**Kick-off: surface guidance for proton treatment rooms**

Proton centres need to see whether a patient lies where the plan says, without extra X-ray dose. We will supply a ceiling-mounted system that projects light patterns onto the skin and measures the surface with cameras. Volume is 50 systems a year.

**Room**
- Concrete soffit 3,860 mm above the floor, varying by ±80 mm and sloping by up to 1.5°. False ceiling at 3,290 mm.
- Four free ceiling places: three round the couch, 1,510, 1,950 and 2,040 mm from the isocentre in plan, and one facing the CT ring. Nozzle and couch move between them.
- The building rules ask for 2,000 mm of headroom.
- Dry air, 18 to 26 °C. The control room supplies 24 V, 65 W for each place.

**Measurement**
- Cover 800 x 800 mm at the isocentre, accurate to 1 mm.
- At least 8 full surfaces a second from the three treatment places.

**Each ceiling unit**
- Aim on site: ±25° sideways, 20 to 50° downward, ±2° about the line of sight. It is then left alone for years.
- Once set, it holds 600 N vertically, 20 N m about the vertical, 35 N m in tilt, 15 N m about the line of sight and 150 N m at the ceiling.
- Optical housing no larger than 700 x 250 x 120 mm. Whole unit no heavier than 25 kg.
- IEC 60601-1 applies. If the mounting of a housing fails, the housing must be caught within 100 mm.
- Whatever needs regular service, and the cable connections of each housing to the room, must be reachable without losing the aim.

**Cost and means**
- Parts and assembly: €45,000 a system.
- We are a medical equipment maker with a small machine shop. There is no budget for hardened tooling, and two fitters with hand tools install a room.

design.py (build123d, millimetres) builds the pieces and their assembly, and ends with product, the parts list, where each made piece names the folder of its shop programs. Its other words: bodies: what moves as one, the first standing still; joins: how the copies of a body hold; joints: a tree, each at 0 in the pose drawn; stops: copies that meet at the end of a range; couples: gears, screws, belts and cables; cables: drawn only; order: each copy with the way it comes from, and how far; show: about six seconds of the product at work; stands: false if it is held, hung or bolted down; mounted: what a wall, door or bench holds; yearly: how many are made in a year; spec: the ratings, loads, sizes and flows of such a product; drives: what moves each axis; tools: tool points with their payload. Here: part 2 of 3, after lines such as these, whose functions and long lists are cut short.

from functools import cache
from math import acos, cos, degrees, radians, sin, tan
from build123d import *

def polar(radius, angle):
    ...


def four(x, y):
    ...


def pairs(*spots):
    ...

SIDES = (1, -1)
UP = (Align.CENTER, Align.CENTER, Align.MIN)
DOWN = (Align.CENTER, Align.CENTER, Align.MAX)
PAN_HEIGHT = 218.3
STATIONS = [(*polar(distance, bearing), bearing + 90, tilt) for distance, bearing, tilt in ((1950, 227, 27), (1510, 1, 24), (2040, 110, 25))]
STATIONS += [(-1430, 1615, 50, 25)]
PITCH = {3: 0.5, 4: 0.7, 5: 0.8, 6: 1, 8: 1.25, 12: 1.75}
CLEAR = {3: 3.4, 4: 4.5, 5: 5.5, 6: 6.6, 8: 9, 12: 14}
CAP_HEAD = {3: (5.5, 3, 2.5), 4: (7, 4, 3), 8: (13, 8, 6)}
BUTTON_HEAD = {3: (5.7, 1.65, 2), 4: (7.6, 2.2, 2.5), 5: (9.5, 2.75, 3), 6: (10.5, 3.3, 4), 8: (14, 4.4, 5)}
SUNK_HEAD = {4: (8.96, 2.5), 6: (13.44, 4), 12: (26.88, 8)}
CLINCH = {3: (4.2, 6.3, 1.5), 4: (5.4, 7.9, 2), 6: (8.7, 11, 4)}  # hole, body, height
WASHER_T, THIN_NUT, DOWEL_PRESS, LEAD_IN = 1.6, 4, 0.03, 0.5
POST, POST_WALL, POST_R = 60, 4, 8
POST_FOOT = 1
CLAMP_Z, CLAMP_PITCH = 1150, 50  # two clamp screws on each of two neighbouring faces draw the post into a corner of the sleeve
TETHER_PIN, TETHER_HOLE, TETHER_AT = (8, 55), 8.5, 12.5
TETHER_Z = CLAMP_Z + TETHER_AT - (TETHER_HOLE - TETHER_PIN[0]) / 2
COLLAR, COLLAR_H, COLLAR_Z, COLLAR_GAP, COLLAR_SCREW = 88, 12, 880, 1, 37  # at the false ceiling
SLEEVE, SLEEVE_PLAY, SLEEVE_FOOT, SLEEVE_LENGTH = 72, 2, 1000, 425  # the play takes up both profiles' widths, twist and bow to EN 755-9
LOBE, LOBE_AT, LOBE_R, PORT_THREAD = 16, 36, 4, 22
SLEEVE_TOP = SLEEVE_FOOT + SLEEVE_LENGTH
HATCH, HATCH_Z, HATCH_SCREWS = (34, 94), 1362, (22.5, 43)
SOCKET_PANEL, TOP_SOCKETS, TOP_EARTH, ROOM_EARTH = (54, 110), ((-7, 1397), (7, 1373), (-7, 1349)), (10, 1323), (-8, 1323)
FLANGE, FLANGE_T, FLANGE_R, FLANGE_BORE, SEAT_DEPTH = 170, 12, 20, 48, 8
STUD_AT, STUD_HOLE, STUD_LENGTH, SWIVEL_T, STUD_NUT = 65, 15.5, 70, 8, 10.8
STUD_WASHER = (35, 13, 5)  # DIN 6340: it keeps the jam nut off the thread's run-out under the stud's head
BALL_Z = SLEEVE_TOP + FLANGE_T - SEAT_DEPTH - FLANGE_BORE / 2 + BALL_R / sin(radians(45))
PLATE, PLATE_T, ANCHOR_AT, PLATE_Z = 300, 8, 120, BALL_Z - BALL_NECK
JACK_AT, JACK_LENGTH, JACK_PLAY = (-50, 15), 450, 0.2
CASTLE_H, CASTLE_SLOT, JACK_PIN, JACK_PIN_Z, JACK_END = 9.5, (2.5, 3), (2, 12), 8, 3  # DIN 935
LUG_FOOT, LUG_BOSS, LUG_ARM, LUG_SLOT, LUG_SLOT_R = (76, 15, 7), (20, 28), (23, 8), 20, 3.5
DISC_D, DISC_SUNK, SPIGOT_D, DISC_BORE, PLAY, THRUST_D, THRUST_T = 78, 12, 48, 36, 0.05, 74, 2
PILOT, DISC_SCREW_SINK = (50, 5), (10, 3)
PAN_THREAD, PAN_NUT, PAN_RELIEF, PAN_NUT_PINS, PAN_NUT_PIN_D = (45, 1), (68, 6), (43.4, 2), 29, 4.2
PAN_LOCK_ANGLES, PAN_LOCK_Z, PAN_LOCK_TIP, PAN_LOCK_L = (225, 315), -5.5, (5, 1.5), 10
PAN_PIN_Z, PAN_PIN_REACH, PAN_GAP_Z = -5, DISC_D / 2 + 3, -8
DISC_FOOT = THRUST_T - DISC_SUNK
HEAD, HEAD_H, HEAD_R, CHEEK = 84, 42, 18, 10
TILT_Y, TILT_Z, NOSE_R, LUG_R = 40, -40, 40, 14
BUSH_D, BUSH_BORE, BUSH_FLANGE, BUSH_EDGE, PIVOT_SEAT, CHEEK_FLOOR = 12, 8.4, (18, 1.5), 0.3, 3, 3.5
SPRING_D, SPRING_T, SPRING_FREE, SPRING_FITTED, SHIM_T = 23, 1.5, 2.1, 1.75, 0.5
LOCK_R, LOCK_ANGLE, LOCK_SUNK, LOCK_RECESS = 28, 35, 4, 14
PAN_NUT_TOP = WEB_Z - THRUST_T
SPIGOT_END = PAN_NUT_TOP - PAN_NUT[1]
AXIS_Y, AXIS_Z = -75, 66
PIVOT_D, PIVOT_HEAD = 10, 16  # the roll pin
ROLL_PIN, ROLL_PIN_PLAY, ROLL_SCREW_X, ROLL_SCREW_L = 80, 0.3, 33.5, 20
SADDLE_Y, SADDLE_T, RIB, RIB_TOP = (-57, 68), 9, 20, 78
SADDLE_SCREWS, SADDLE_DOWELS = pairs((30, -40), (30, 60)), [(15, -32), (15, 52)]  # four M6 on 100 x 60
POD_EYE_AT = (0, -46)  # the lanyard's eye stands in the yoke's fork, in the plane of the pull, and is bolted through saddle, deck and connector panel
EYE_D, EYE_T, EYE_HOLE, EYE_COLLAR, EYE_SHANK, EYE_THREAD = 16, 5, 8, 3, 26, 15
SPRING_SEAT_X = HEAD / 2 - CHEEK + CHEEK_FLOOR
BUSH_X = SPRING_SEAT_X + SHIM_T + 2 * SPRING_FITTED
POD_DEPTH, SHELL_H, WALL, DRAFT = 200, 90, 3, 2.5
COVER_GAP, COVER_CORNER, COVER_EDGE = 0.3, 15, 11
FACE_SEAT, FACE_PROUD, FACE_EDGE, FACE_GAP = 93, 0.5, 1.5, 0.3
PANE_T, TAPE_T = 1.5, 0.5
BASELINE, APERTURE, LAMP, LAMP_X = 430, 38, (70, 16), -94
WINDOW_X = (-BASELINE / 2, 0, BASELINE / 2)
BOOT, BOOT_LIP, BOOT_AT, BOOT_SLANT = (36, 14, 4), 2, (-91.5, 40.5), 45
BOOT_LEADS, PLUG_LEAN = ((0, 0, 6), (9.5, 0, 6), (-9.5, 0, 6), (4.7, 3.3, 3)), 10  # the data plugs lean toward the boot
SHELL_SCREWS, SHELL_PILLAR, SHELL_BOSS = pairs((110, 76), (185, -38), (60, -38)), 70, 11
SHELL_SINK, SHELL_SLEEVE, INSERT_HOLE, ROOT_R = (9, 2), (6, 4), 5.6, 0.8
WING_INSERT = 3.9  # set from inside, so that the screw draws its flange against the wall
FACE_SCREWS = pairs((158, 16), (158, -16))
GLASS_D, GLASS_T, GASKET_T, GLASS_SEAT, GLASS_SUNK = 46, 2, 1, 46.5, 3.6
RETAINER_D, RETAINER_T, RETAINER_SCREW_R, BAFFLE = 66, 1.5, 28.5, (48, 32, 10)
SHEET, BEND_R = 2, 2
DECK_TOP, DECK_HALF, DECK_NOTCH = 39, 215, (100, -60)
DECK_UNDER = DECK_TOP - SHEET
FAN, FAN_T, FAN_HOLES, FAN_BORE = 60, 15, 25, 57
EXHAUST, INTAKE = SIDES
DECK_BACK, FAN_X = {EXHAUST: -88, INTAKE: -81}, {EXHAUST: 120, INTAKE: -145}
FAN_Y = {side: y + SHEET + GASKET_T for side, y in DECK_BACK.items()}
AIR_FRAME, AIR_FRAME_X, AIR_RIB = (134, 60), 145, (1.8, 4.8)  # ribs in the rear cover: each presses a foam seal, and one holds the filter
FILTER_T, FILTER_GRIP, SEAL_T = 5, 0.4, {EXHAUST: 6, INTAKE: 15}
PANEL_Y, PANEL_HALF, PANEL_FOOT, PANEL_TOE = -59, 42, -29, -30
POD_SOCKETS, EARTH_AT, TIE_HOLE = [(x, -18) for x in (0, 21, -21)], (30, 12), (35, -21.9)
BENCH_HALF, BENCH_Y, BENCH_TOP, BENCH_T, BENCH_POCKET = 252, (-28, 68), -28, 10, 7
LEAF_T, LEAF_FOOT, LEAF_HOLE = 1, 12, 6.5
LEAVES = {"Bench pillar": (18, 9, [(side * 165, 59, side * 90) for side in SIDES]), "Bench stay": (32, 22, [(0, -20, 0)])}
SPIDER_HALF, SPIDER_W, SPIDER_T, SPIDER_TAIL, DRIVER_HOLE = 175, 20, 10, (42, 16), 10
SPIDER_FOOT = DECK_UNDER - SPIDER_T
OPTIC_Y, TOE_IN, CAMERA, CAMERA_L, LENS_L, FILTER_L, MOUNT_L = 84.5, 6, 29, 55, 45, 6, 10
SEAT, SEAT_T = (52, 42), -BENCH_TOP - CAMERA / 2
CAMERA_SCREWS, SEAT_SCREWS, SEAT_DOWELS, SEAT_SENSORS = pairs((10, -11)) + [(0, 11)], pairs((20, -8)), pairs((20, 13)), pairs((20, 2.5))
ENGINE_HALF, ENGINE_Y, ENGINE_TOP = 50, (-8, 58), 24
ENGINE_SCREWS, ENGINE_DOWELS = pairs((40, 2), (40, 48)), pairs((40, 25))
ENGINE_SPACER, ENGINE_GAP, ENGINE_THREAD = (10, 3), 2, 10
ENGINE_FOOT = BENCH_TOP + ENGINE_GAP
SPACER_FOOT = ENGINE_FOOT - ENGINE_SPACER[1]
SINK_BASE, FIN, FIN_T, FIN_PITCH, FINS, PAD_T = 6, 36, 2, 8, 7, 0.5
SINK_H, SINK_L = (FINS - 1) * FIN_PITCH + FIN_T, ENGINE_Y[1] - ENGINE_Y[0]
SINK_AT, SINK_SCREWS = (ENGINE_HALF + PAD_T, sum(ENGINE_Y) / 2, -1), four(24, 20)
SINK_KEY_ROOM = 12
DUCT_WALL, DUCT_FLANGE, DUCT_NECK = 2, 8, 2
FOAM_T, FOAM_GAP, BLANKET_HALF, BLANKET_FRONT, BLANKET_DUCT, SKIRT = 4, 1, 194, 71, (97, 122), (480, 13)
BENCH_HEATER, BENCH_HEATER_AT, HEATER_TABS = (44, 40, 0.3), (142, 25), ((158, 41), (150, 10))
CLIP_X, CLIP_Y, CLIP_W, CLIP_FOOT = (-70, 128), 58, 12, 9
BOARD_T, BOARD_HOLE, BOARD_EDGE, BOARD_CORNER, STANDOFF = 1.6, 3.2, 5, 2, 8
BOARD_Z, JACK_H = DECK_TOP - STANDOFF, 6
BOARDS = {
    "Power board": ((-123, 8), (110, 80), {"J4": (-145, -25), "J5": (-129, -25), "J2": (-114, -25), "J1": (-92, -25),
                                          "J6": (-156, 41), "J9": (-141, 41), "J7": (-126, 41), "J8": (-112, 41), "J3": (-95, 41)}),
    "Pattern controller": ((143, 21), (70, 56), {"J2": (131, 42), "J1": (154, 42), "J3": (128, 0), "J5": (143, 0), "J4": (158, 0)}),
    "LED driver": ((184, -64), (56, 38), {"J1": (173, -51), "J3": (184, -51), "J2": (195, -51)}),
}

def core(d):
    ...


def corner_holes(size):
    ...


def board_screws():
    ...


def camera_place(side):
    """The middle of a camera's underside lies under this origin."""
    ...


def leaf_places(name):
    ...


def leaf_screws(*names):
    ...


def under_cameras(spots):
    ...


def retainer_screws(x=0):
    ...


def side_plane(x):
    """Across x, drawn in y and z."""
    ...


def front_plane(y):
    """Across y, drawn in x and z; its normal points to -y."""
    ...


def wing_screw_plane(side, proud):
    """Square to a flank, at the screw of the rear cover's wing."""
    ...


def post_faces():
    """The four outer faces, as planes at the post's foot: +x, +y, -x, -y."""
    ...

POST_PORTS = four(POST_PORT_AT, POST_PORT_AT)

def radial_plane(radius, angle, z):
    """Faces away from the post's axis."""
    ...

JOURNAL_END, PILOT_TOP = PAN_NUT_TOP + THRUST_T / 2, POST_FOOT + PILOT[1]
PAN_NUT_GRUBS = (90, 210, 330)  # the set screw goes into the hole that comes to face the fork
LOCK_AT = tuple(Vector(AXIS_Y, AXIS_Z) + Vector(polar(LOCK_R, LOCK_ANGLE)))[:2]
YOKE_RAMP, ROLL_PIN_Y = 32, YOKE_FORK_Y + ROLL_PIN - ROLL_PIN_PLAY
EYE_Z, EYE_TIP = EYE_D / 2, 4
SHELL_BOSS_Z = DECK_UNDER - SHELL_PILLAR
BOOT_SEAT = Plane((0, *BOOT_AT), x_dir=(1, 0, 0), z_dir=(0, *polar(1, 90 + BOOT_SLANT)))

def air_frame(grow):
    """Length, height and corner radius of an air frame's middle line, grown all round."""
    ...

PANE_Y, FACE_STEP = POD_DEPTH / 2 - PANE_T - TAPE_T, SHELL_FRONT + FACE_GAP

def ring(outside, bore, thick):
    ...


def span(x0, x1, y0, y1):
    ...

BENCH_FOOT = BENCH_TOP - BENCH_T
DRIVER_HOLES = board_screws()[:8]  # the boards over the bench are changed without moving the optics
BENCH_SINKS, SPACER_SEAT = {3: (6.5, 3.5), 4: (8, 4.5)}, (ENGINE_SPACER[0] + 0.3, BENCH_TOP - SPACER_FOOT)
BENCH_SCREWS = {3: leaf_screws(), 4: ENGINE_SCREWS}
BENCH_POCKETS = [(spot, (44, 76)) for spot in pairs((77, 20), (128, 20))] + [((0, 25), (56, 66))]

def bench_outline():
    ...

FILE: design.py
def make_optical_bench():
    with BuildPart() as bench:
        extrude(Plane.XY.offset(BENCH_FOOT) * bench_outline(), BENCH_T)
        with BuildSketch(Plane.XY.offset(BENCH_FOOT)):
            for spot, size in BENCH_POCKETS:
                with Locations(spot):
                    RectangleRounded(*size, 8)
        extrude(amount=BENCH_POCKET, mode=Mode.SUBTRACT)
        for d, (across, sunk) in BENCH_SINKS.items():
            with Locations([Plane((x, y, BENCH_FOOT), z_dir=(0, 0, -1)) for x, y in BENCH_SCREWS[d]]):
                CounterBoreHole(CLEAR[d] / 2, across / 2, sunk)
        with Locations([(x, y, BENCH_TOP) for x, y in ENGINE_SCREWS]):
            Hole(SPACER_SEAT[0] / 2, SPACER_SEAT[1])
        for spots, d in ((under_cameras(SEAT_SCREWS), 4), (under_cameras(SEAT_DOWELS) + ENGINE_DOWELS, 4 - DOWEL_PRESS), (DRIVER_HOLES, DRIVER_HOLE)):
            with Locations(spots):
                Hole(d / 2)
    return bench.part


LEAF_H = SPIDER_FOOT - BENCH_TOP


def leaf(name):
    """Stands on z = 0 with its screws on the x axis; both feet point to +y and take clinch nuts."""
    wide, pitch, _ = LEAVES[name]
    toe = LEAF_FOOT - LEAF_HOLE
    with BuildPart() as part:
        with BuildSketch(Plane.YZ):
            for inset, mode in ((0, Mode.ADD), (LEAF_T, Mode.SUBTRACT)):
                with Locations((toe, LEAF_H / 2)):
                    RectangleRounded(2 * (LEAF_FOOT - inset), LEAF_H - 2 * inset, 2 * LEAF_T - inset, mode=mode)
            with Locations((toe, 0)):
                Rectangle(LEAF_FOOT, LEAF_H, align=Align.MIN, mode=Mode.SUBTRACT)
        extrude(amount=wide / 2, both=True)
        with Locations(pairs((pitch / 2, 0))):
            Hole(CLINCH[3][0] / 2)
    return part.part


def make_bench_pillar():
    return leaf("Bench pillar")


def make_bench_stay():
    return leaf("Bench stay")


def make_bench_blanket():
    """Cut out round projector, heat sink and duct, the pillars' feet and the cable clips; pierced for a driver and for the heaters' leads."""
    rear, left, (right, flare) = BENCH_Y[0], -ENGINE_HALF - FOAM_GAP, BLANKET_DUCT
    back, front = ENGINE_Y[0] - FOAM_GAP, ENGINE_Y[1] + FOAM_GAP
    wide, _, pillars = LEAVES["Bench pillar"]
    with BuildPart() as blanket:
        with BuildSketch():
            Polygon((-BLANKET_HALF, rear), (left, rear), (left, front), (right, front), (right, back), (flare, rear), *span(-BLANKET_HALF, BLANKET_HALF, rear, BLANKET_FRONT)[1:], align=None)
            for x, y, across in [(x, y - wide / 2, 2 * LEAF_HOLE) for x, y, _ in pillars] + [(x, CLIP_Y - CLIP_FOOT, CLIP_W) for x in CLIP_X]:
                with Locations((x, y - FOAM_GAP)):
                    Rectangle(across + 2 * FOAM_GAP, BLANKET_FRONT, align=(Align.CENTER, Align.MIN), mode=Mode.SUBTRACT)
            with Locations(DRIVER_HOLES + pairs(*HEATER_TABS)):
                Circle(6 / 2, mode=Mode.SUBTRACT)
        extrude(amount=FOAM_T)
    return blanket.part


def make_bench_skirt():
    with BuildPart() as skirt:
        Box(*SKIRT, FOAM_T, align=UP)
    return skirt.part


def make_camera_seat():
    with BuildPart() as seat:
        with BuildSketch():
            RectangleRounded(*SEAT, 5)
        extrude(amount=SEAT_T)
        with Locations([Plane((x, y, 0), z_dir=(0, 0, -1)) for x, y in CAMERA_SCREWS]):
            CounterBoreHole(CLEAR[3] / 2, 6.5 / 2, SEAT_T - 7)
        for spots, d in ((SEAT_SCREWS, CLEAR[4]), (SEAT_DOWELS, 4.1), (SEAT_SENSORS, 3)):
            with Locations(spots):
                Hole(d / 2)
    return seat.part


def heat_sink_section():
    with BuildSketch() as section:
        Rectangle(SINK_BASE, SINK_H, align=(Align.MIN, Align.CENTER))
        with Locations((SINK_BASE + FIN / 2, 0)), GridLocations(0, FIN_PITCH, 1, FINS):
            Rectangle(FIN, FIN_T)
    return section.sketch


def make_heat_sink():
    with BuildPart() as sink:
        extrude(Plane.XZ * heat_sink_section(), SINK_L / 2, both=True)
        with Locations(side_plane(SINK_BASE + FIN)), Locations(SINK_SCREWS):
            CounterBoreHole(CLEAR[3] / 2, SINK_KEY_ROOM / 2, FIN)
        with Locations(Plane((SINK_BASE / 2, SINK_L / 2, 0), z_dir=(0, 1, 0))):
            CounterBoreHole(core(3) / 2, 3 / 2, 7, 9)
    return sink.part


def make_thermal_pad():
    with BuildPart() as pad:
        with BuildSketch():
            RectangleRounded(SINK_L - 4, SINK_H, 2)
            with Locations(SINK_SCREWS):
                Circle(4 / 2, mode=Mode.SUBTRACT)
        extrude(amount=PAD_T)
    return pad.part


def make_air_duct():
    """Leads the air from the heat sink's fins to the exhaust fan; its long wall closes the fins' tips."""
    start, mouth = FAN_Y[EXHAUST] + FAN_T, ENGINE_Y[0] - 1
    wide, high = FIN + 2 * DUCT_WALL + 1, SINK_H + 2
    middle = (SINK_AT[0] + SINK_BASE + (FIN + 1) / 2, SINK_AT[2])
    with BuildPart() as duct:
        with BuildSketch(front_plane(start)):
            with Locations((FAN_X[EXHAUST], 0)):
                RectangleRounded(FAN, FAN, 4)
                with Locations(four(FAN_HOLES, FAN_HOLES)):
                    Circle(4 / 2, mode=Mode.SUBTRACT)
        extrude(amount=-DUCT_FLANGE)
        for inset, mode in ((0, Mode.ADD), (DUCT_WALL, Mode.SUBTRACT)):
            for y in (start, start + DUCT_FLANGE + DUCT_NECK):
                with BuildSketch(front_plane(y)), Locations((FAN_X[EXHAUST], 0)):
                    RectangleRounded(FAN - 4 - 2.5 * inset, FAN - 4 - 2 * inset, 20 - inset)
            for y in (mouth - DUCT_NECK, mouth):
                with BuildSketch(front_plane(y)), Locations(middle):
                    RectangleRounded(wide - 2.5 * inset, high - 2 * inset, 5 - inset)
            loft(ruled=True, mode=mode)
        with BuildSketch(front_plane(mouth)):
            with Locations((middle[0] + (wide - DUCT_WALL) / 2, middle[1])):
                Rectangle(DUCT_WALL, high - 10)
        extrude(amount=-SINK_L * 0.75)
    return duct.part


def make_fan_gasket():
    with BuildPart() as gasket:
        with BuildSketch():
            RectangleRounded(FAN + 4, FAN + 4, 4)
            Circle(FAN_BORE / 2, mode=Mode.SUBTRACT)
            with Locations(four(FAN_HOLES, FAN_HOLES)):
                Circle(CLEAR[3] / 2, mode=Mode.SUBTRACT)
        extrude(amount=GASKET_T)
    return gasket.part


def make_dust_filter():
    with BuildPart() as pad:
        with BuildSketch():
            RectangleRounded(*air_frame(FILTER_GRIP - AIR_RIB[0] / 2))
        extrude(amount=FILTER_T)
    return pad.part


def air_seal(side):
    with BuildPart() as seal:
        with BuildSketch():
            RectangleRounded(*air_frame(5))
            RectangleRounded(*air_frame(-2), mode=Mode.SUBTRACT)
        extrude(amount=SEAL_T[side])
    return seal.part


def make_exhaust_seal():
    return air_seal(EXHAUST)


def make_intake_seal():
    return air_seal(INTAKE)


def bare_board(name):
    size = BOARDS[name][1]
    with BuildPart() as board:
        with BuildSketch():
            RectangleRounded(*size, BOARD_CORNER)
            with Locations(corner_holes(size)):
                Circle(BOARD_HOLE / 2, mode=Mode.SUBTRACT)
        extrude(amount=BOARD_T)
    return board.part


def make_power_board():
    return bare_board("Power board")


def make_pattern_controller():
    return bare_board("Pattern controller")


def make_led_driver():
    return bare_board("LED driver")


# ---------------------------------------------------------------- bought parts

@cache
def screw(kind, d, length):
    """Bears on z = 0, with its shank toward -z."""
    with BuildPart() as part:
        Cylinder(d / 2, length, align=DOWN)
        chamfer(part.edges().group_by(Axis.Z)[0], 0.1 * d)
        if kind == "ISO4762":
            across, high, key = CAP_HEAD[d]
            Cylinder(across / 2, high, align=UP)
        elif kind == "ISO7380":
            across, high, key = BUTTON_HEAD[d]
            with BuildSketch(Plane.XZ):
                with BuildLine():
                    Polyline((0.6 * key, high), (0, high), (0, 0), (across / 2, 0), (across / 2, 0.15 * high))
                    RadiusArc((across / 2, 0.15 * high), (0.6 * key, high), -0.6 * across)
                make_face()
            revolve(axis=Axis.Z)
        elif kind == "ISO10642":
            (across, key), high = SUNK_HEAD[d], 0
            Cone(d / 2, across / 2, (across - d) / 2, align=DOWN)
        elif kind == "TAPPING":
            key, high = 2, 2.4
            Cylinder(5.5 / 2, high, align=UP)
        else:
            key, high = d / 2, 0
        with BuildSketch(Plane.XY.offset(high)):
            RegularPolygon(key / 2, 6, major_radius=False)
        extrude(amount=-0.4 * d, mode=Mode.SUBTRACT)
    return part.part


def hexagon(flats, high, bore=0):
    with BuildPart() as part:
        with BuildSketch():
            RegularPolygon(flats / 2, 6, major_radius=False)
        extrude(amount=high)
        if bore:
            Hole(bore / 2)
    return part.part


def stack(*steps, bore=0):
    """A round part from steps of diameter, lower z and upper z."""
    with BuildPart() as part:
        for d, low, high in steps:
            with Locations((0, 0, low)):
                Cylinder(d / 2, high - low, align=UP)
        if bore:
            Hole(bore / 2)
    return part.part


NUTS = {("ISO4032", 4): (7, 3.2), ("ISO4035", 8): (13, THIN_NUT), ("ISO4035", 12): (18, 6), ("ISO10511", 3): (5.5, 2.4, 4), ("ISO10511", 8): (13, 6.8, 9.2)}


def nut(d, flats, high, insert=0):
    with BuildPart() as part:
        add(hexagon(flats, high))
        if insert:
            with Locations((0, 0, high)):
                Cone(0.47 * flats, 0.4 * flats, insert - high, align=UP)
        Hole(d / 2)
    return part.part


def make_levelling_nut():
    with BuildPart() as part:
        add(ring(24, 13, SWIVEL_T))
        with Locations((0, 0, SWIVEL_T)):
            add(nut(12, 18, STUD_NUT))
    return part.part


def clinch_nut(d):
    hole, across, high = CLINCH[d]
    return stack((hole, -0.9, 0), (across, 0, high), bore=d)


def dowel(d, length):
    with BuildPart() as pin:
        Cylinder(d / 2, length, align=UP)
        chamfer(pin.edges().filter_by(GeomType.CIRCLE), 0.1 * d)
    return pin.part


def make_height_screw():
    with BuildPart() as rod:
        Cylinder(8 / 2, JACK_LENGTH, align=DOWN)
        with Locations(Plane.XZ), Locations((0, -JACK_END)):
            Hole(JACK_PIN[0] / 2)
    return rod.part


def make_castle_nut():
    wide, deep = CASTLE_SLOT
    with BuildPart() as part:
        add(nut(8, 13, CASTLE_H))
        with BuildSketch(Plane.XY.offset(CASTLE_H)):
            for angle in (30, 90, 150):
                Rectangle(2 * 13, wide, rotation=angle)
        extrude(amount=-deep, mode=Mode.SUBTRACT)
    return part.part


def make_roll_pin():
    with BuildPart() as pin:
        add(stack((PIVOT_D - 0.02, -ROLL_PIN - 4, -ROLL_PIN - 1.05), (8, -ROLL_PIN - 1.05, -ROLL_PIN), (PIVOT_D - 0.02, -ROLL_PIN, 0), (PIVOT_HEAD, 0, 4)))
        chamfer(pin.edges().group_by(Axis.Z)[0], 1)
    return pin.part


def e_clip(groove):
    with BuildPart() as clip:
        add(ring(2 * groove, groove, 1))
        Box(groove, 0.85 * groove, 2, align=(Align.MIN, Align.CENTER, Align.MIN), mode=Mode.SUBTRACT)
    return clip.part


def make_pan_lock_screw():
    """Its tip lies on z = 0."""
    tip, high = PAN_LOCK_TIP
    with BuildPart() as part:
        add(stack((tip, 0, high)))
        with Locations((0, 0, high + PAN_LOCK_L)):
            add(screw("ISO4026", 8, PAN_LOCK_L))
    return part.part


def make_anchor():
    with BuildPart() as anchor:
        add(stack((12, -90, 0), (26, 0, 2.5)))
        add(hexagon(17, 11))
    return anchor.part


THIMBLE_R, THIMBLE_T, FERRULE_END = 7, 2, 23
LINK_WIRE, LINK, LINK_NUT = 4, (35.5, 15.5), (7, 9.5)  # length and width of the wire's centre line; the nut's flats and length
LINK_GATE, LINK_GATE_AT = 5.5, 15.3


def make_screw_link():
    """Lies along z from the crown at one end, with its gate toward +x."""
    long, wide = LINK
    with BuildPart() as link:
        with BuildSketch(Plane.XZ, mode=Mode.PRIVATE) as loop, Locations((0, long / 2)):
            SlotOverall(long, wide, rotation=90)
        with BuildSketch(Plane.XY.offset(long / 2)), Locations((wide / 2, 0)):
            Circle(LINK_WIRE / 2)
        sweep(path=loop.sketch.wire())
        with Locations((wide / 2, 0, LINK_GATE_AT)):
            Cylinder(LINK_WIRE, LINK_GATE, mode=Mode.SUBTRACT)
    return link.part


def make_rope_thimble():
    with BuildPart() as thimble:
        Torus(THIMBLE_R, THIMBLE_T, rotation=(0, 90, 0))
        add(stack((7, THIMBLE_R, FERRULE_END)))
    return thimble.part


SOCKET_BACK, PLUG_AXIS, PLUG_TAIL = 14, 24, 28


def make_panel_socket():
    with BuildPart() as socket:
        add(stack((12, -SOCKET_BACK, 14)))
        with Locations((0, 0, -SHEET - 4)):
            add(hexagon(15, 4))
        with Locations((0, 0, 14)):
            Hole(8.4 / 2, 8)
    return socket.part


def make_angled_plug():
    with BuildPart() as plug:
        add(stack((15, 5, 17), (13, 17, 30)))
        with Locations(Plane((0, 0, PLUG_AXIS), z_dir=(0, 1, 0))):
            Cylinder(5, PLUG_TAIL, align=UP)
        Cylinder(6, 15, align=UP, mode=Mode.SUBTRACT)
    return plug.part


LUG_END = 14


def ring_lug(d):
    with BuildPart() as lug:
        with BuildSketch():
            Circle(d / 2 + 2)
            Rectangle(LUG_END, 3, align=(Align.MIN, Align.CENTER))
        extrude(amount=0.8)
        with Locations(Plane((LUG_END, 0, 2), z_dir=(1, 0, 0))):
            Cylinder(1.8, 8, align=DOWN)
        Hole(d / 2 + 0.1)
    return lug.part


def make_cable_boot():
    """Its outer lip bears on z = 0, and has the membrane."""
    wide, high, corner = BOOT
    with BuildPart() as boot:
        for grow, low, thick in ((BOOT_LIP, -WALL - BOOT_LIP, BOOT_LIP), (0, -WALL, WALL), (BOOT_LIP, 0, WALL)):
            with BuildSketch(Plane.XY.offset(low)):
                RectangleRounded(wide + 2 * grow, high + 2 * grow, corner + grow)
            extrude(amount=thick)
        fillet(boot.edges().group_by(Axis.Z)[-1], 1.5)
        with BuildSketch(Plane.XY.offset(WALL - 1.5)):
            RectangleRounded(wide - 4, high - 3, corner - 1)
        extrude(amount=-3 * WALL, mode=Mode.SUBTRACT)
        for x, y, d in BOOT_LEADS:
            with Locations((x, y)):
                Hole(d / 2 + 0.3)
    return boot.part


def make_shell_pillar():
    with BuildPart() as pillar:
        add(hexagon(7, SHELL_PILLAR))
        Cylinder(4 / 2, 7, align=DOWN)
        with Locations((0, 0, SHELL_PILLAR)):
            Hole(4 / 2, 10)
    return pillar.part


C_MOUNT, FILTER_THREAD, LENS_D, LENS_CLEAR = 25.4, 30.5, 36, 21  # C-mount, 1 inch x 32
CAMERA_JACKS, JACK_DEPTH, PLUG_L, CAMERA_NOSE = (-6, 7.5), 8, 20, CAMERA_L / 2 + MOUNT_L


def plug_latch():
    with BuildPart() as latch:
        with Locations((0, 3.7, -4)):
            Box(3, 1.6, 3)
    return latch.part


def make_camera():
    """Looks along z, with y up."""
    with BuildPart() as camera:
        Box(CAMERA, CAMERA, CAMERA_L)
        chamfer(camera.edges().filter_by(Axis.Z), 1)
        with Locations((0, 0, CAMERA_NOSE)):
            Cylinder(14, MOUNT_L, align=DOWN)
            Hole(C_MOUNT / 2, 6)
        with Locations([at(x, -CAMERA / 2, z, -Y) for x, z in CAMERA_SCREWS]):
            Hole(3 / 2, 6)
        with BuildSketch(Plane.XY.offset(-CAMERA_L / 2)):
            with Locations((0, CAMERA_JACKS[0])):
                Rectangle(11.7, 8)  # RJ45
            with Locations((0, CAMERA_JACKS[1])):
                Circle(4)
        extrude(amount=JACK_DEPTH, mode=Mode.SUBTRACT)
        with Locations([at(0, y, -CAMERA_L / 2, -Z, -X) for y in CAMERA_JACKS]):
            add(plug_latch(), mode=Mode.SUBTRACT)
    return camera.part


def make_data_plug():
    with BuildPart() as plug:
        Box(11.7, 8, JACK_DEPTH, align=DOWN)
        Box(14, 11, PLUG_L, align=UP)
        add(plug_latch())
    return plug.part


def make_trigger_plug():
    with BuildPart() as plug:
        add(stack((8, -JACK_DEPTH, 0), (11, 0, PLUG_L)))
        add(plug_latch())
    return plug.part


def make_lens():
    with BuildPart() as lens:
        add(stack((C_MOUNT, -4, 0), (31, 0, 8), (LENS_D, 8, 18), (33, 18, 24), (LENS_D, 24, 37), (34, 37, LENS_L), bore=LENS_CLEAR))
        with Locations((0, 0, LENS_L)):
            Hole(FILTER_THREAD / 2, 4)
    return lens.part


ENGINE_JACKS, ENGINE_JACK_Y = ((28, 8), (42, -8)), ENGINE_Y[1] + 6


def make_projector():
    with BuildPart() as engine:
        with BuildSketch(Plane.XY.offset(ENGINE_FOOT)):
            Polygon(*span(-ENGINE_HALF, ENGINE_HALF, *ENGINE_Y), align=None)
        extrude(amount=ENGINE_TOP - ENGINE_FOOT)
        with Locations((-ENGINE_HALF, SINK_AT[1], ENGINE_TOP)):
            Box(44, SINK_L, 28, mode=Mode.SUBTRACT)
        with Locations(Plane((0, OPTIC_Y, 0), z_dir=(0, 1, 0))):
            Cylinder(LENS_D / 2 - 3, OPTIC_Y - ENGINE_Y[1], align=DOWN)
            Cylinder(LENS_D / 2, 14, align=DOWN)
            Hole(14, 1.5)
        with Locations([(x, (ENGINE_Y[1] + ENGINE_JACK_Y) / 2, z) for x, z in ENGINE_JACKS]):
            Box(12, ENGINE_JACK_Y - ENGINE_Y[1], 7)
        with Locations([Plane((x, y, ENGINE_FOOT), z_dir=(0, 0, -1)) for x, y in ENGINE_SCREWS]):
            Hole(4 / 2, ENGINE_THREAD)
        with Locations([Plane((x, y, ENGINE_FOOT), z_dir=(0, 0, -1)) for x, y in ENGINE_DOWELS]):
            Hole(4.1 / 2, 7)
        with Locations(side_plane(ENGINE_HALF)), Locations([(SINK_AT[1] + y, SINK_AT[2] + z) for y, z in SINK_SCREWS]):
            Hole(3 / 2, 8)
    return engine.part


def make_spring_screw():
    with BuildPart() as part:
        add(stack((3, -12, 6), (5.4, 0, 6)))
        with Locations((0, 0, 6)):
            add(screw("ISO4762", 3, 6))
    return part.part


def make_fan_frame():
    """The air leaves past its struts, toward -z."""
    with BuildPart() as frame:
        with BuildSketch():
            RectangleRounded(FAN, FAN, 4)
            Circle(FAN_BORE / 2, mode=Mode.SUBTRACT)
            with Locations(four(FAN_HOLES, FAN_HOLES)):
                Circle(3.5 / 2, mode=Mode.SUBTRACT)
        extrude(amount=FAN_T)
        with BuildSketch():
            Circle(13)
            for angle in (0, 90):
                Rectangle(FAN - 1, 3, rotation=angle)
        extrude(amount=2)
        Cylinder(9, 11, align=UP)
    return frame.part


def make_fan_impeller():
    with BuildPart() as impeller:
        with Locations((0, 0, 2.4)):
            Cylinder(13, 11.6, align=UP)
        with PolarLocations(19.5, 7), Locations((0, 0, 8.2)):
            Box(15, 14, 1, rotation=(35, 0, 0))
        Cylinder(9.1, 11.1, align=UP, mode=Mode.SUBTRACT)
    return impeller.part


LAMP_BACK = 6


def make_status_lamp():
    with BuildPart() as lamp:
        for grow, depth in ((0, FACE_SEAT - POD_DEPTH / 2), (6, LAMP_BACK)):
            with BuildSketch():
                RectangleRounded(LAMP[0] + grow, LAMP[1] + grow, 4)
            extrude(amount=depth)
    return lamp.part


TIE_AT = (PANEL_Y + 3, -32.3)


def make_cable_tie():
    with BuildPart() as tie:
        with Locations((0, 0, -2.5 / 2)):
            add(ring(19.6, 17.6, 2.5))
    return tie.part


def make_cable_clip():
    with BuildPart() as clip:
        with BuildSketch(Plane.YZ):
            Polygon((-CLIP_FOOT, 0), (0.5, 0), (0.5, 8.5), (13.5, 8.5), (13.5, 1), (14.5, 1), (14.5, 9.5), (-0.5, 9.5), (-0.5, 1.5), (-CLIP_FOOT, 1.5), align=None)
        extrude(amount=CLIP_W / 2, both=True)
    return clip.part


def make_heater_pad():
    with BuildPart() as pad:
        Box(CAMERA - 3, CAMERA_L - 4, 2, align=UP)
    return pad.part


def make_bench_heater():
    with BuildPart() as foil:
        Box(*BENCH_HEATER, align=UP)
    return foil.part


# ---------------------------------------------------------------- where each piece sits in one station

X, Y, Z = Vector(1, 0, 0), Vector(0, 1, 0), Vector(0, 0, 1)


def at(x, y, z, way=Z, turn=None):
    """A place whose z points along way."""
    return Plane((x, y, z), z_dir=way, x_dir=turn or (Y if abs(way.X) > 0.5 else X)).location


def on(link, *places):
    return [(link, place) for place in places]


HERE = Location()
PLATE_TOP, FLANGE_TOP = PLATE_Z + PLATE_T, SLEEVE_TOP + FLANGE_T
STUDS = four(STUD_AT, STUD_AT)
HATCH_FACE = at(0, -SLEEVE / 2 - SHEET, 0, -Y)
POD_PANEL = at(0, PANEL_Y, 0, -Y)
SOCKETS = on("mast", *[HATCH_FACE * Pos(*spot) for spot in TOP_SOCKETS]) + on("pod", *[POD_PANEL * Pos(*spot) for spot in POD_SOCKETS])
EARTHS = on("mast", HATCH_FACE * Pos(*TOP_EARTH) * Rot(180, 0, 0) * Rot(0, 0, 200)) + on("pod", POD_PANEL * Pos(*EARTH_AT, -SHEET) * Rot(0, 0, 120))
PLUGS = [(link, place * Rot(0, 0, side * PLUG_LEAN)) for (link, place), side in zip(SOCKETS[3:], (0, *SIDES))]
BAR_FACES = [face.location * Pos(CLAMP_Z, 0) for face in post_faces()[:3]]
CLAMPS = [face * Pos(side * CLAMP_PITCH / 2, 0, (SLEEVE - POST) / 2) for face in BAR_FACES[:2] for side in SIDES]
JACK_TOP = FLANGE_TOP + WASHER_T + JACK_PIN_Z + JACK_END
JACK_SEATS = [Pos(*JACK_AT, FLANGE_TOP), at(*JACK_AT, SLEEVE_TOP - JACK_PLAY, -Z)]
SADDLE_TOP, EYE_NUT = DECK_TOP + SADDLE_T, at(*POD_EYE_AT, DECK_UNDER - SHEET, -Z)
# The slack link stands up from the eye, and the lanyard's lower end hangs from it toward the tilt axis.
LINK_WAY, ROPE_LEAVES = Vector(0, *polar(1, 126)), Vector(0, *polar(1, 235))
LINK_FOOT = Vector(*POD_EYE_AT, SADDLE_TOP + EYE_Z) + LINK_WAY * ((EYE_HOLE - LINK_WIRE) / 2 - 0.6)
LINK_PLACE = at(*LINK_FOOT, LINK_WAY)


def thimble(d, crown, way):
    """Hangs on a pin or wire of diameter d, which passes through the crown."""
    return at(*(crown + way * (THIMBLE_R - THIMBLE_T - d / 2 - 0.1)), way)


THIMBLES = [thimble(TETHER_PIN[0], Z * TETHER_Z, -Z), thimble(LINK_WIRE, LINK_FOOT + LINK_WAY * LINK[0], ROPE_LEAVES)]
BUSHES = [at(side * BUSH_X, AXIS_Y, AXIS_Z, side * X) for side in SIDES]
LOCKS = [at(side * (HEAD / 2 - LOCK_SUNK), *LOCK_AT, side * X) for side in SIDES]
COLLARS = [Pos(0, 0, COLLAR_Z) * Rot(0, 0, a) for a in (0, 180)]
CAMERAS = [camera_place(side) for side in SIDES]
LENSES = [c * at(0, CAMERA_NOSE, 0, Y) for c in CAMERAS]
WINDOWS = [at(x, FACE_SEAT, 0, -Y) for x in WINDOW_X]
FAN_SEATS = [at(FAN_X[side], FAN_Y[side], 0, Y) for side in SIDES]
FANS = [FAN_SEATS[0], at(FAN_X[INTAKE], FAN_Y[INTAKE] + FAN_T, 0, -Y)]  # the intake fan is turned round, with its struts inward
FAN_CORNERS = [[seat * Pos(*spot) for spot in four(FAN_HOLES, FAN_HOLES)] for seat in FAN_SEATS]
SENSORS = [c * Pos(x, y, BENCH_TOP + SEAT_T) * Rot(0, 0, 180 * (x < 0)) for c, (x, y) in zip(CAMERAS, SEAT_SENSORS[::-1])]
SENSORS += [at(SINK_AT[0] + SINK_BASE / 2, ENGINE_Y[1], SINK_AT[2], Y, -Z)]
WING_PROUD = COVER_GAP + WALL
OVER_WASHER, OVER_LUG, FLIP = Pos(0, 0, WASHER_T), Pos(0, 0, 0.8), Rot(0, 180, 0)

FITTED = {
    "Ceiling plate": on("ceiling", Pos(0, 0, PLATE_Z)),
    "Anchor": on("ceiling", *[at(x, y, PLATE_Z, -Z) for x, y in four(ANCHOR_AT, ANCHOR_AT)]),
    "Levelling ball": on("ceiling", Pos(0, 0, BALL_Z)),
    "Ball screw fixing": on("ceiling", Pos(0, 0, PLATE_TOP)),
    "Levelling stud": on("ceiling", *[Pos(x, y, PLATE_TOP) for x, y in STUDS]),
    "Stud washer": on("ceiling", *[at(x, y, PLATE_Z, -Z) for x, y in STUDS]),
    "Stud jam nut": on("ceiling", *[at(x, y, PLATE_Z - STUD_WASHER[2], -Z) for x, y in STUDS]),
    "Levelling nut": [(f"levelling nut {'ABCD'[i]}", at(x, y, SLEEVE_TOP, -Z)) for i, (x, y) in enumerate(STUDS)],
    "Levelling lock nut": [(f"levelling lock nut {'ABCD'[i]}", at(x, y, SLEEVE_TOP - SWIVEL_T - STUD_NUT, -Z)) for i, (x, y) in enumerate(STUDS)],
    "Post flange": on("mast", Pos(0, 0, SLEEVE_TOP)),
    "Sleeve": on("mast", Pos(0, 0, SLEEVE_FOOT)),
    "Flange screw": on("mast", *[Pos(x, y, FLANGE_TOP) for x, y in four(LOBE_AT, LOBE_AT)]),
    "Socket panel": on("mast", HATCH_FACE * Pos(0, HATCH_Z, -SHEET)),
    "Socket panel screw": on("mast", *[HATCH_FACE * Pos(x, HATCH_Z + z) for x, z in four(*HATCH_SCREWS)]),
    "Power socket": SOCKETS[::3],
    "Data socket": SOCKETS[1:3] + SOCKETS[4:],
    "Socket nut": SOCKETS,
    "Earth stud": EARTHS + on("mast", HATCH_FACE * Pos(*ROOM_EARTH, -SHEET)),
    "Earth lug": [(link, place * Pos(0, 0, SHEET)) for link, place in EARTHS],
    "Earth nut": [(link, place * Pos(0, 0, SHEET) * OVER_LUG) for link, place in EARTHS] + on("mast", HATCH_FACE * Pos(*ROOM_EARTH)),
    "Post": on("post", Pos(0, 0, POST_FOOT)),
    "Nut bar": on("post", *[face * Pos(0, 0, -POST_WALL) for face in BAR_FACES]),
    "Post screw": on("post", *BAR_FACES),
    "Tether pin": on("post", at((TETHER_PIN[1] - POST_WALL) / 2, 0, TETHER_Z, -X)),
    "Rope thimble": list(zip(("post", "pod"), THIMBLES)),
    "Clamp washer": on("post", *CLAMPS),
    "Height clamp screw": on("post", *[c * OVER_WASHER for c in CLAMPS]),
    "Height lug": on("post", BAR_FACES[2]),
    "Lug screw": on("post", *[BAR_FACES[2] * Pos(side * CLAMP_PITCH / 2, 0, LUG_FOOT[2]) for side in SIDES]),
    "Height screw": on("height screw", Pos(*JACK_AT, JACK_TOP)),
    "Height screw washer": on("height screw", *JACK_SEATS),
    "Height screw nut": on("height screw", *[seat * Pos(0, 0, z) for seat in (JACK_SEATS[1] * OVER_WASHER, at(*JACK_AT, JACK_TOP - JACK_LENGTH + 2 * THIN_NUT + 1, -Z)) for z in (0, THIN_NUT)]),
    "Castle nut": on("height screw", JACK_SEATS[0] * OVER_WASHER),
    "Castle nut pin": on("height screw", Pos(*JACK_AT, JACK_TOP - JACK_END) * at(0, JACK_PIN[1] / 2, 0, -Y)),
    "Trim collar": on("post", *COLLARS),
    "Collar screw": on("post", *[c * at(COLLAR_SCREW, 6, COLLAR_H / 2, Y) for c in COLLARS]),
    "Pan disc": on("post", HERE),
    "Disc screw": on("post", *[at(x, y, DISC_FOOT + DISC_SCREW_SINK[1], -Z) for x, y in POST_PORTS]),
    "Pan stop pin": on("post", radial_plane(PAN_PIN_REACH - 12, 90, PAN_PIN_Z).location),
    "Thrust washer": on("post", Pos(0, 0, -DISC_SUNK), Pos(0, 0, PAN_NUT_TOP)),
    "Pan nut": on("post", Pos(0, 0, PAN_NUT_TOP)),
    "Pan nut set screw": on("post", radial_plane(PAN_THREAD[0] / 2 + 8, PAN_NUT_GRUBS[0], PAN_NUT_TOP - PAN_NUT[1] / 2).location),
    "Head": on("head", HERE),
    "Pan lock screw": on("head", *[radial_plane(DISC_D / 2, a, PAN_LOCK_Z).location for a in PAN_LOCK_ANGLES]),
    "Lock washer": on("yoke", *LOCKS),
    "Lock screw": on("yoke", *[p * OVER_WASHER for p in LOCKS]),
    "Yoke": on("yoke", HERE),
    "Pivot bush": on("yoke", *BUSHES),
    "Tilt pivot bolt": on("yoke", *[bush * Pos(0, 0, BUSH_FLANGE[1]) for bush in BUSHES]),
    "Spring shim": on("yoke", at(SPRING_SEAT_X, AXIS_Y, AXIS_Z, X)),

    "Tilt spring": on("yoke", *[at(BUSH_X - n * SPRING_FITTED, AXIS_Y, AXIS_Z, X) for n in (2, 1)]),
    "Roll pivot bolt": on("yoke", at(0, ROLL_PIN_Y, AXIS_Z, Y)),
    "Roll pivot clip": on("yoke", at(0, ROLL_PIN_Y - ROLL_PIN, AXIS_Z, -Y, -Z)),
    "Roll trim screw": [(f"roll screw {name}", Pos(side * ROLL_SCREW_X, 0, SADDLE_TOP + ROLL_SCREW_L)) for name, side in zip("RL", SIDES)],
    "Saddle": on("pod", HERE),
    "Saddle dowel": on("pod", *[Pos(x, y, DECK_UNDER) for x, y in SADDLE_DOWELS]),
    "Saddle screw": on("pod", *[Pos(x, y, SADDLE_TOP) for x, y in SADDLE_SCREWS]),
    "Pod eye bolt": on("pod", Pos(*POD_EYE_AT, SADDLE_TOP)),
    "Screw link": on("pod", LINK_PLACE),
    "Screw link nut": on("pod", LINK_PLACE * Pos(LINK[1] / 2, 0, LINK_GATE_AT - LINK_NUT[1] / 2)),
    "Eye washer": on("pod", EYE_NUT),
    "Eye nut": on("pod", EYE_NUT * OVER_WASHER),
    "Chassis": on("pod", HERE),
    "Clinch nut M6": on("pod", *[at(x, y, DECK_UNDER - SHEET, -Z) for x, y in SADDLE_SCREWS[:2]]),
    "Clinch nut M3": on("pod", *[at(x, FACE_SEAT - SHEET, z, -Y) for x, z in FACE_SCREWS]),
    "Board standoff": on("pod", *[at(x, y, DECK_TOP, -Z) for x, y in board_screws()]),
    "Board screw": on("pod", *[at(x, y, BOARD_Z - BOARD_T, -Z) for x, y in board_screws()]),
    **{name: on("pod", Pos(*BOARDS[name][0], BOARD_Z) * FLIP) for name in BOARDS},
    "Connector panel": on("pod", HERE),
    "Angled power plug": PLUGS[:1],
    "Angled data plug": PLUGS[1:],
    "Cable tie": on("pod", *[at(side * TIE_HOLE[0], *TIE_AT, X) for side in SIDES]),
    "Cable clip": on("pod", *[Pos(x, CLIP_Y, BENCH_TOP) for x in CLIP_X]),
    "Fan gasket": on("pod", *[seat * Pos(0, 0, -GASKET_T) for seat in FAN_SEATS]),
    "Fan frame": on("pod", *FANS),
    "Fan impeller": list(zip(("exhaust fan", "intake fan"), FANS)),
    "Fan screw": on("pod", *[c * Pos(0, 0, -GASKET_T - SHEET) * FLIP for corners in FAN_CORNERS for c in corners]),
    "Duct insert": on("pod", *[c * Pos(0, 0, FAN_T) * FLIP for c in FAN_CORNERS[0]]),
    "Fan nut": on("pod", *[c * Pos(0, 0, FAN_T) for c in FAN_CORNERS[1]]),
    "Air duct": on("pod", HERE),
    "Exhaust seal": on("pod", at(AIR_FRAME_X, DECK_BACK[EXHAUST], 0, -Y)),
    "Intake seal": on("pod", at(-AIR_FRAME_X, DECK_BACK[INTAKE], 0, -Y)),
    "Dust filter": on("pod", at(-AIR_FRAME_X, WALL - POD_DEPTH / 2, 0, Y)),
    "Spider": on("pod", Pos(0, 0, SPIDER_FOOT)),
    "Optical bench": on("pod", HERE),
    **{name: on("pod", *leaf_places(name)) for name in LEAVES},
    "Pillar nut": on("pod", *[at(x, y, z, way) for x, y in leaf_screws() for z, way in ((BENCH_TOP + LEAF_T, Z), (SPIDER_FOOT - LEAF_T, -Z))]),
    "Bench screw": on("pod", *[at(x, y, BENCH_FOOT + BENCH_SINKS[3][1], -Z) for x, y in leaf_screws()]),
    "Pillar screw": on("pod", *[Pos(x, y, DECK_TOP) for x, y in leaf_screws()]),
    "Bench heater": on("pod", *[Pos(x, y, BENCH_TOP) for x, y in pairs(BENCH_HEATER_AT)]),
    "Bench blanket": on("pod", Pos(0, 0, BENCH_TOP)),
    "Bench skirt": on("pod", at(0, BENCH_Y[0], BENCH_TOP - SKIRT[1] / 2, -Y)),
    "Bench dowel": on("pod", *[Pos(x, y, BENCH_TOP - 6) for x, y in under_cameras(SEAT_DOWELS) + ENGINE_DOWELS]),
    "Camera seat": on("pod", *[c * Pos(0, 0, BENCH_TOP) for c in CAMERAS]),
    "Seat screw": on("pod", *[Pos(x, y, BENCH_TOP + SEAT_T) for x, y in under_cameras(SEAT_SCREWS)]),
    "Camera": on("pod", *[c * at(0, 0, 0, Y, -X) for c in CAMERAS]),
    "Camera screw": on("pod", *[at(x, y, -CAMERA / 2 - 7, -Z) for x, y in under_cameras(CAMERA_SCREWS)]),
    "Lens": on("pod", *LENSES),
    "Band-pass filter": on("pod", *[lens * Pos(0, 0, LENS_L) for lens in LENSES]),
    "Heater pad": on("pod", *[c * Pos(0, 0, CAMERA / 2) for c in CAMERAS]),
    "Data plug": on("pod", *[c * at(0, -CAMERA_L / 2, CAMERA_JACKS[0], -Y) for c in CAMERAS]),
    "Trigger plug": on("pod", *[c * at(0, -CAMERA_L / 2, CAMERA_JACKS[1], -Y) for c in CAMERAS]),
    "Projector": on("pod", HERE),
    "Projector spacer": on("pod", *[Pos(x, y, SPACER_FOOT) for x, y in ENGINE_SCREWS]),
    "Projector screw": on("pod", *[at(x, y, BENCH_FOOT + BENCH_SINKS[4][1], -Z) for x, y in ENGINE_SCREWS]),
    "Thermal pad": on("pod", at(ENGINE_HALF, *SINK_AT[1:], X)),
    "Heat sink": on("pod", Pos(*SINK_AT)),
    "Spring screw": on("pod", *[at(SINK_AT[0] + SINK_BASE, SINK_AT[1] + y, SINK_AT[2] + z, X) for y, z in SINK_SCREWS]),
    "Thermistor": on("pod", *SENSORS),
    "Thermistor screw": on("pod", *[s * OVER_LUG for s in SENSORS]),
    "Optical face": on("pod", HERE),
    "Pane tape": on("pod", at(0, PANE_Y, 0, Y)),
    "Front pane": on("pod", at(0, PANE_Y + TAPE_T, 0, Y)),
    "Window gasket": on("pod", *[w * Pos(0, 0, z - (GLASS_SUNK + GLASS_T) / 2) for z in (-GASKET_T, GLASS_T) for w in WINDOWS]),
    "Window": on("pod", *[w * Pos(0, 0, -(GLASS_SUNK + GLASS_T) / 2) for w in WINDOWS]),
    "Window retainer": on("pod", *WINDOWS),
    "Retainer screw": on("pod", *[w * Pos(x, y, RETAINER_T) for w in WINDOWS for x, y in retainer_screws()]),
    "Light baffle": on("pod", *[w * Pos(0, 0, RETAINER_T) for w in WINDOWS]),
    "Status lamp": on("pod", at(LAMP_X, FACE_SEAT, 0, -Y)),
    "Face screw": on("pod", *[at(x, PANE_Y, z, Y) for x, z in FACE_SCREWS]),
    "Lower shell": on("pod", HERE),
    "Shell insert": on("pod", *[Pos(x, y, SHELL_BOSS_Z) for x, y in SHELL_SCREWS]),
    "Shell pillar": on("pod", *[Pos(x, y, SHELL_BOSS_Z) for x, y in SHELL_SCREWS]),
    "Upper shell": on("pod", HERE),
    "Shell sleeve": on("pod", *[Pos(x, y, DECK_TOP) for x, y in SHELL_SCREWS]),
    "Shell screw": on("pod", *[Pos(x, y, SHELL_H / 2 - SHELL_SINK[1]) for x, y in SHELL_SCREWS]),
    "Cable boot": on("pod", BOOT_SEAT.location),
    "Wing insert": on("pod", *[wing_screw_plane(side, COVER_GAP - WING_INSERT).location * FLIP for side in SIDES]),
    "Rear cover": on("pod", HERE),
    "Wing screw": on("pod", *[wing_screw_plane(side, WING_PROUD).location for side in SIDES]),
}
ALL = range(len(STATIONS))


@cache
def frame(link, k):
    """The frame of station k, or of its pod for the links that tilt."""
    x, y, heading, tilt = STATIONS[k]
    station = Pos(x, y, PAN_HEIGHT) * Rot(0, 0, heading)
    if link in ("ceiling", "mast", "height screw", "post", "head") or link.startswith("levelling"):
        return station
    return station * Pos(0, TILT_Y, TILT_Z) * Rot(-tilt, 0, 0) * Pos(0, -AXIS_Y, -AXIS_Z)


def copies(name, piece):
    return [frame(link, k) * place * piece for k in ALL for link, place in FITTED[name]]


# ---------------------------------------------------------------- pieces

def made(name, material, finish, *threads):
    return {name: {"folder": name.lower().replace(" ", "_"), "material": material, "finish": finish, **({"threads": list(threads)} if threads else {})}}


def unit(name, material, finish, grams, *threads):
    return {"bought": name, "material": material, "finish": finish, "grams": grams, **({"threads": list(threads)} if threads else {})}


def thread(male, d, start, end, pitch=None):
    return {"male": male, "d": d, "pitch": pitch or PITCH[d], "from": list(start), "to": list(end)}


def axial(male, d, start, end, pitch=None):
    return thread(male, d, (0, 0, start), (0, 0, end), pitch)


ALU, PROFILE, SHEET_ALU, SHELL_PLASTIC, STAINLESS = "aluminium 6061-T6", "aluminium 6063-T6", "aluminium 5052-H32", "PC-ABS V0", "stainless steel 304"
FREE_CUTTING, FREE_STAINLESS = "free-cutting steel 11SMnPb30", "stainless steel 303"
SILVER, BLACK, LIGHT_GREY, GREY_GREEN = "aluminium", "black anodised aluminium", "#c6c4be paint", "#5f6b69 paint"
FAN_UNIT = "axial fan 60 x 15 with brushless motor and Hall sensor, four wires, 12 V 1.5 W"
LINK_UNIT = f"screw link {LINK_WIRE} mm with captive nut, opening {LINK_GATE}, working load 2.8 kN"
STANDARD = {
    "Ball screw fixing": "ISO10642 M6x20", "Stud jam nut": "ISO4035 M12", "Levelling lock nut": "ISO4035 M12",
    "Flange screw": "ISO4762 M8x30", "Socket panel screw": "ISO7380 M3x6", "Earth stud": "STUD M4x12", "Earth nut": "ISO4032 M4", "Post screw": "ISO10642 M4x12",
    "Clamp washer": "ISO7089 M8", "Height clamp screw": "ISO4762 M8x20", "Lug screw": "ISO4762 M8x20",
    "Height screw washer": "ISO7089 M8", "Height screw nut": "ISO4035 M8",
    "Disc screw": "ISO7380 M5x20", "Tilt pivot bolt": "ISO7380 M8x25", "Pan stop pin": "ISO2338 4x12", "Pan nut set screw": "ISO4026 M3x8", "Roll pivot clip": "DIN6799 8", "Eye washer": "ISO7089 M8", "Eye nut": "ISO10511 M8",
    "Collar screw": "TAPPING 2.9x13", "Lock washer": "ISO7089 M6", "Lock screw": "ISO7380 M6x20", "Roll trim screw": f"ISO4026 M6x{ROLL_SCREW_L}", "Saddle dowel": "ISO2338 5x10",
    "Saddle screw": "ISO10642 M6x20", "Clinch nut M6": "CLINCH M6", "Clinch nut M3": "CLINCH M3", "Board standoff": f"STANDOFF M3x{STANDOFF}", "Board screw": "ISO7380 M3x6",
    "Fan screw": "ISO7380 M3x25", "Duct insert": "INSERT M3x6", "Fan nut": "ISO10511 M3", "Bench screw": "ISO4762 M3x10", "Pillar screw": "ISO7380 M3x16", "Pillar nut": "CLINCH M3", "Bench dowel": "ISO2338 4x12",
    "Seat screw": "ISO4762 M4x20", "Camera screw": "ISO4762 M3x12", "Thermistor screw": "ISO7380 M3x6", "Retainer screw": "ISO7380 M3x6", "Face screw": "ISO7380 M3x10",
    "Projector screw": "ISO4762 M4x16", "Shell screw": "ISO7380 M4x12", "Wing screw": "ISO7380 M4x8",
}
CODINGS = (("Power", "A"), ("Data", "X"))
BRIGHT = ("Post screw", "Tilt pivot bolt", "Lock screw", "Roll trim screw", "Saddle screw", "Shell screw")
PIECES = {
    **made("Ceiling plate", "mild steel S235", "zinc steel"),
    **made("Levelling ball", FREE_CUTTING, "zinc steel"),
    **made("Post flange", ALU, SILVER),
    **made("Sleeve", PROFILE, SILVER),
    **made("Socket panel", SHEET_ALU, SILVER),
    **made("Post", PROFILE, SILVER),
    **made("Nut bar", "mild steel S235", "zinc steel"),
    **made("Trim collar", "ABS", "#c6c4be plastic"),
    **made("Height lug", "brass C360", "brass"),
    **made("Pan disc", FREE_CUTTING, "zinc steel", axial(True, PAN_THREAD[0], SPIGOT_END, JOURNAL_END - PAN_RELIEF[1], PAN_THREAD[1])),
    **made("Pan nut", ALU, SILVER, axial(False, PAN_THREAD[0], 0, -PAN_NUT[1], PAN_THREAD[1])),
    **made("Head", ALU, SILVER),
    **made("Yoke", ALU, SILVER),
    **made("Pivot bush", FREE_STAINLESS, "stainless steel"),
    **made("Saddle", ALU, SILVER),
    **made("Pod eye bolt", FREE_STAINLESS, "stainless steel", axial(True, 8, -EYE_SHANK, EYE_THREAD - EYE_SHANK)),
    **made("Chassis", SHEET_ALU, SILVER),
    **made("Connector panel", SHEET_ALU, SILVER),
    **made("Power board", "FR4", "green"),
    **made("Pattern controller", "FR4", "green"),
    **made("LED driver", "FR4", "green"),
    **made("Fan gasket", "rubber EPDM", "black rubber"),
    **made("Air duct", "ASA", "black plastic"),
    **made("Exhaust seal", "foam", "black foam"),
    **made("Intake seal", "foam", "black foam"),
    **made("Dust filter", "foam", "black foam"),
    **made("Spider", ALU, SILVER),
    **made("Optical bench", ALU, BLACK),
    **made("Bench pillar", STAINLESS, "stainless steel"),
    **made("Bench stay", STAINLESS, "stainless steel"),
    **made("Bench blanket", "foam", "black foam"),
    **made("Bench skirt", "foam", "black foam"),
    **made("Camera seat", ALU, BLACK),
    **made("Thermal pad", "silicone", "grey rubber"),
    **made("Heat sink", PROFILE, SILVER),
    **made("Optical face", ALU, BLACK),
    **made("Pane tape", "foam", "black foam"),
    **made("Front pane", "acrylic", "#0e1530 plastic"),
    **made("Window gasket", "rubber EPDM", "black rubber"),
    **made("Window retainer", SHEET_ALU, BLACK),
    **made("Light baffle", "foam", "black foam"),
    **made("Lower shell", SHELL_PLASTIC, LIGHT_GREY),
    **made("Upper shell", SHELL_PLASTIC, LIGHT_GREY),
    **made("Rear cover", SHELL_PLASTIC, GREY_GREEN),
    **{name: {"bought": size, **({"finish": "zinc steel"} if name in BRIGHT else {})} for name, size in STANDARD.items()},
    "Projector screw": {"bought": STANDARD["Projector screw"], "material": STAINLESS, "finish": "stainless steel"},
    # A clinch nut must be harder than its sheet: those in the stainless leaves are the precipitation-hardened kind, for sheet to 90 HRB
    "Pillar nut": {"bought": STANDARD["Pillar nut"], "material": "stainless steel 17-4PH", "finish": "stainless steel"},
    "Anchor": unit("concrete screw for a 10 mm hole, thread 12 x 90, hexagon flange head", "steel", "zinc steel", 100),
    "Rope thimble": unit("thimble and pressed ferrule of a ready-made, proof-loaded lanyard of 3 mm wire rope 7 x 19, breaking load 5 kN", STAINLESS, "stainless steel", 7),
    "Screw link": unit(LINK_UNIT, "stainless steel 316", "stainless steel", 10),
    "Screw link nut": unit(LINK_UNIT, "stainless steel 316", "stainless steel", 2),
    "Tether pin": unit("hardened dowel pin {} x {}, ISO 8734".format(*TETHER_PIN), "steel", "steel", 22),
    "Height screw": unit(f"threaded rod M8 x {JACK_LENGTH}, DIN 976, with a pin hole at one end (DIN 962 form S)", "steel", "zinc steel", 140, axial(True, 8, 0, -JACK_LENGTH)),
    "Castle nut": unit("castle nut M8, DIN 935", "steel", "zinc steel", 7, axial(False, 8, 0, CASTLE_H)),
    "Castle nut pin": unit("slotted spring pin {} x {}, ISO 8752".format(*JACK_PIN), "spring steel", "blackened steel", 0.2),
    "Levelling stud": unit(f"countersunk socket screw M12 x {STUD_LENGTH}, threaded up to the head, class 8.8", "steel", "zinc steel", 70, axial(True, 12, (12 - SUNK_HEAD[12][0]) / 2, -STUD_LENGTH)),
    "Stud washer": unit("thick washer {1} x {0} x {2}, DIN 6340".format(*STUD_WASHER), "steel", "blackened steel", 32),
    "Levelling nut": unit("hexagon nut M12 with captive spherical washer", "steel", "zinc steel", 34, axial(False, 12, SWIVEL_T, SWIVEL_T + STUD_NUT)),
    "Thrust washer": unit(f"PTFE-lined steel thrust washer {SPIGOT_D} x {THRUST_D} x {THRUST_T}", "steel", "#8a8578 paint", 37),
    "Pan lock screw": unit(f"set screw M8 x {PAN_LOCK_L} with brass tip", "steel", "zinc steel", 3, axial(True, 8, PAN_LOCK_TIP[1], PAN_LOCK_TIP[1] + PAN_LOCK_L)),
    "Tilt spring": unit(f"disc spring {SPRING_D} x {BUSH_D + 0.2} x {SPRING_T}, free height {SPRING_FREE}", "spring steel", "blackened steel", 3.5),
    "Spring shim": unit(f"hardened shim {BUSH_D} x {BUSH_FLANGE[0]} x {SHIM_T}, DIN 988", "spring steel", "blackened steel", 0.5),
    "Projector spacer": unit("insulating washer 4.3 x 10 x 3, glass-epoxy", "FR4", "#b9c48a plastic", 0.4),
    "Shell insert": unit("heat-set insert M4 x 8, knurl 6.3, for a 5.6 hole", "brass", "brass", 1, axial(False, 4, 0, -8)),
    "Wing insert": unit("flanged heat-set insert M4 x 4, knurl 6.3, for a 5.6 hole", "brass", "brass", 0.8, axial(False, 4, 1, -WING_INSERT)),
    "Shell sleeve": unit("compression limiter 4.3 x 6 x 4", "brass", "nickel", 0.5),
    **{f"{use} socket": unit(f"M12 panel socket, 8 poles, {code}-coded, IEC 61076-2, with moulded-on cable", "brass", "nickel", 16, axial(True, 12, 14, -SHEET, 1)) for use, code in CODINGS},
    "Socket nut": unit("lock nut M12 x 1, 17 across flats", "brass", "nickel", 3, axial(False, 12, 0, 3, 1)),
    **{f"Angled {use.lower()} plug": unit(f"M12 angled plug, 8 poles, {code}-coded, IEC 61076-2", "PA6", "black plastic", 18, axial(False, 12, 5, 15, 1)) for use, code in CODINGS},
    "Cable tie": unit("releasable cable tie 2.5 wide", "PA6", "black plastic", 0.3) | {"flexible": True},
    "Cable clip": unit("self-adhesive cable clip for a bundle 13 x 8", "PA6", "black plastic", 1),
    "Earth lug": unit("ring terminal M4", "copper", "tin", 1),
    "Roll pivot bolt": unit(f"headed pin 10 x {ROLL_PIN} to its clip groove, ground", STAINLESS, "stainless steel", 57),
    "Fan frame": unit(FAN_UNIT, "PBT-GF30", "black plastic", 25),
    "Fan impeller": unit(FAN_UNIT, "PBT-GF30", "black plastic", 15),
    "Camera": unit("monochrome global-shutter camera, 2560 x 2048, 1 inch, 100 frames/s, 5GBASE-T, C-mount, 12 V 4.5 W", "aluminium", "#2f4f7f paint", 110,
                   axial(False, C_MOUNT, CAMERA_NOSE, CAMERA_NOSE - 6, 25.4 / 32),
                   *[thread(False, 3, (x, -CAMERA / 2, z), (x, 6 - CAMERA / 2, z)) for x, z in CAMERA_SCREWS]),
    "Lens": unit("C-mount lens 16 mm f/2.4, 1 inch, with locking rings", "aluminium", "black paint", 110, axial(True, C_MOUNT, 0, -4, 25.4 / 32), axial(False, FILTER_THREAD, LENS_L, LENS_L - 4, 0.5)),
    "Band-pass filter": unit("band-pass filter 460 nm, M30.5 x 0.5", "glass", "#1c2f9c glass", 10, axial(True, FILTER_THREAD, 0, -3, 0.5)),  # glass in an aluminium ring
    "Heater pad": unit("self-adhesive foil heater 24 V 2 W, self-limiting", "polyimide", "#c8641e plastic", 3),
    "Bench heater": unit("self-adhesive foil heater 24 V 8 W, self-limiting", "polyimide", "#c8641e plastic", 1),
    "Data plug": unit("RJ45 plug Cat 6A with boot", "PC", "green plastic", 4),
    "Trigger plug": unit("push-pull plug, 6 poles", "brass", "nickel", 8),
    "Projector": unit("DLP light engine with blue LED 460 nm 18 W, 1280 x 800, sealed", "aluminium", "#3a3d44 paint", 620,
                      *[thread(False, 4, (x, y, ENGINE_FOOT), (x, y, ENGINE_FOOT + ENGINE_THREAD)) for x, y in ENGINE_SCREWS],
                      *[thread(False, 3, (ENGINE_HALF, SINK_AT[1] + y, SINK_AT[2] + z), (ENGINE_HALF - 8, SINK_AT[1] + y, SINK_AT[2] + z)) for y, z in SINK_SCREWS]),
    "Spring screw": unit("heat sink screw M3 with captive spring", "steel", "nickel", 2, axial(True, 3, -6, -12)),
    "Thermistor": unit("NTC thermistor 10k in a ring lug M3", "copper", "tin", 1),
    "Window": unit(f"coated glass window {GLASS_D} x {GLASS_T}", "glass", "clear", 8),
    "Status lamp": unit("LED light bar 12 V 0.5 W, self-adhesive flange", "PC", "#b9bcd0 plastic", 14),
    "Shell pillar": unit(f"hexagon spacer M4 x {SHELL_PILLAR}, male and female", "aluminium", "aluminium", 8, axial(True, 4, 0, -7), axial(False, 4, SHELL_PILLAR, SHELL_PILLAR - 10)),
    "Cable boot": unit(f"split slide-in grommet {BOOT[0]} x {BOOT[1]} with a membrane for four leads", "rubber EPDM", "black rubber", 6),
}


@cache
def standard(size):
    kind, size = size.split()
    d, length = ([float(n) for n in size.lstrip("M").split("x")] + [0])[:2]
    if (kind, d) in NUTS:
        return nut(d, *NUTS[kind, d])
    return {"STUD": lambda: stack((d, 0, length)), "STANDOFF": lambda: stack((CLINCH[d][0], 0, length), bore=d),
            "INSERT": lambda: stack((d + 1, -length, 0), bore=d), "CLINCH": lambda: clinch_nut(d), "ISO2338": lambda: dowel(d, length),
            "DIN6799": lambda: e_clip(d), "ISO7089": lambda: ring(2 * d, d + 0.4, WASHER_T)}.get(kind, lambda: screw(kind, d, length))()
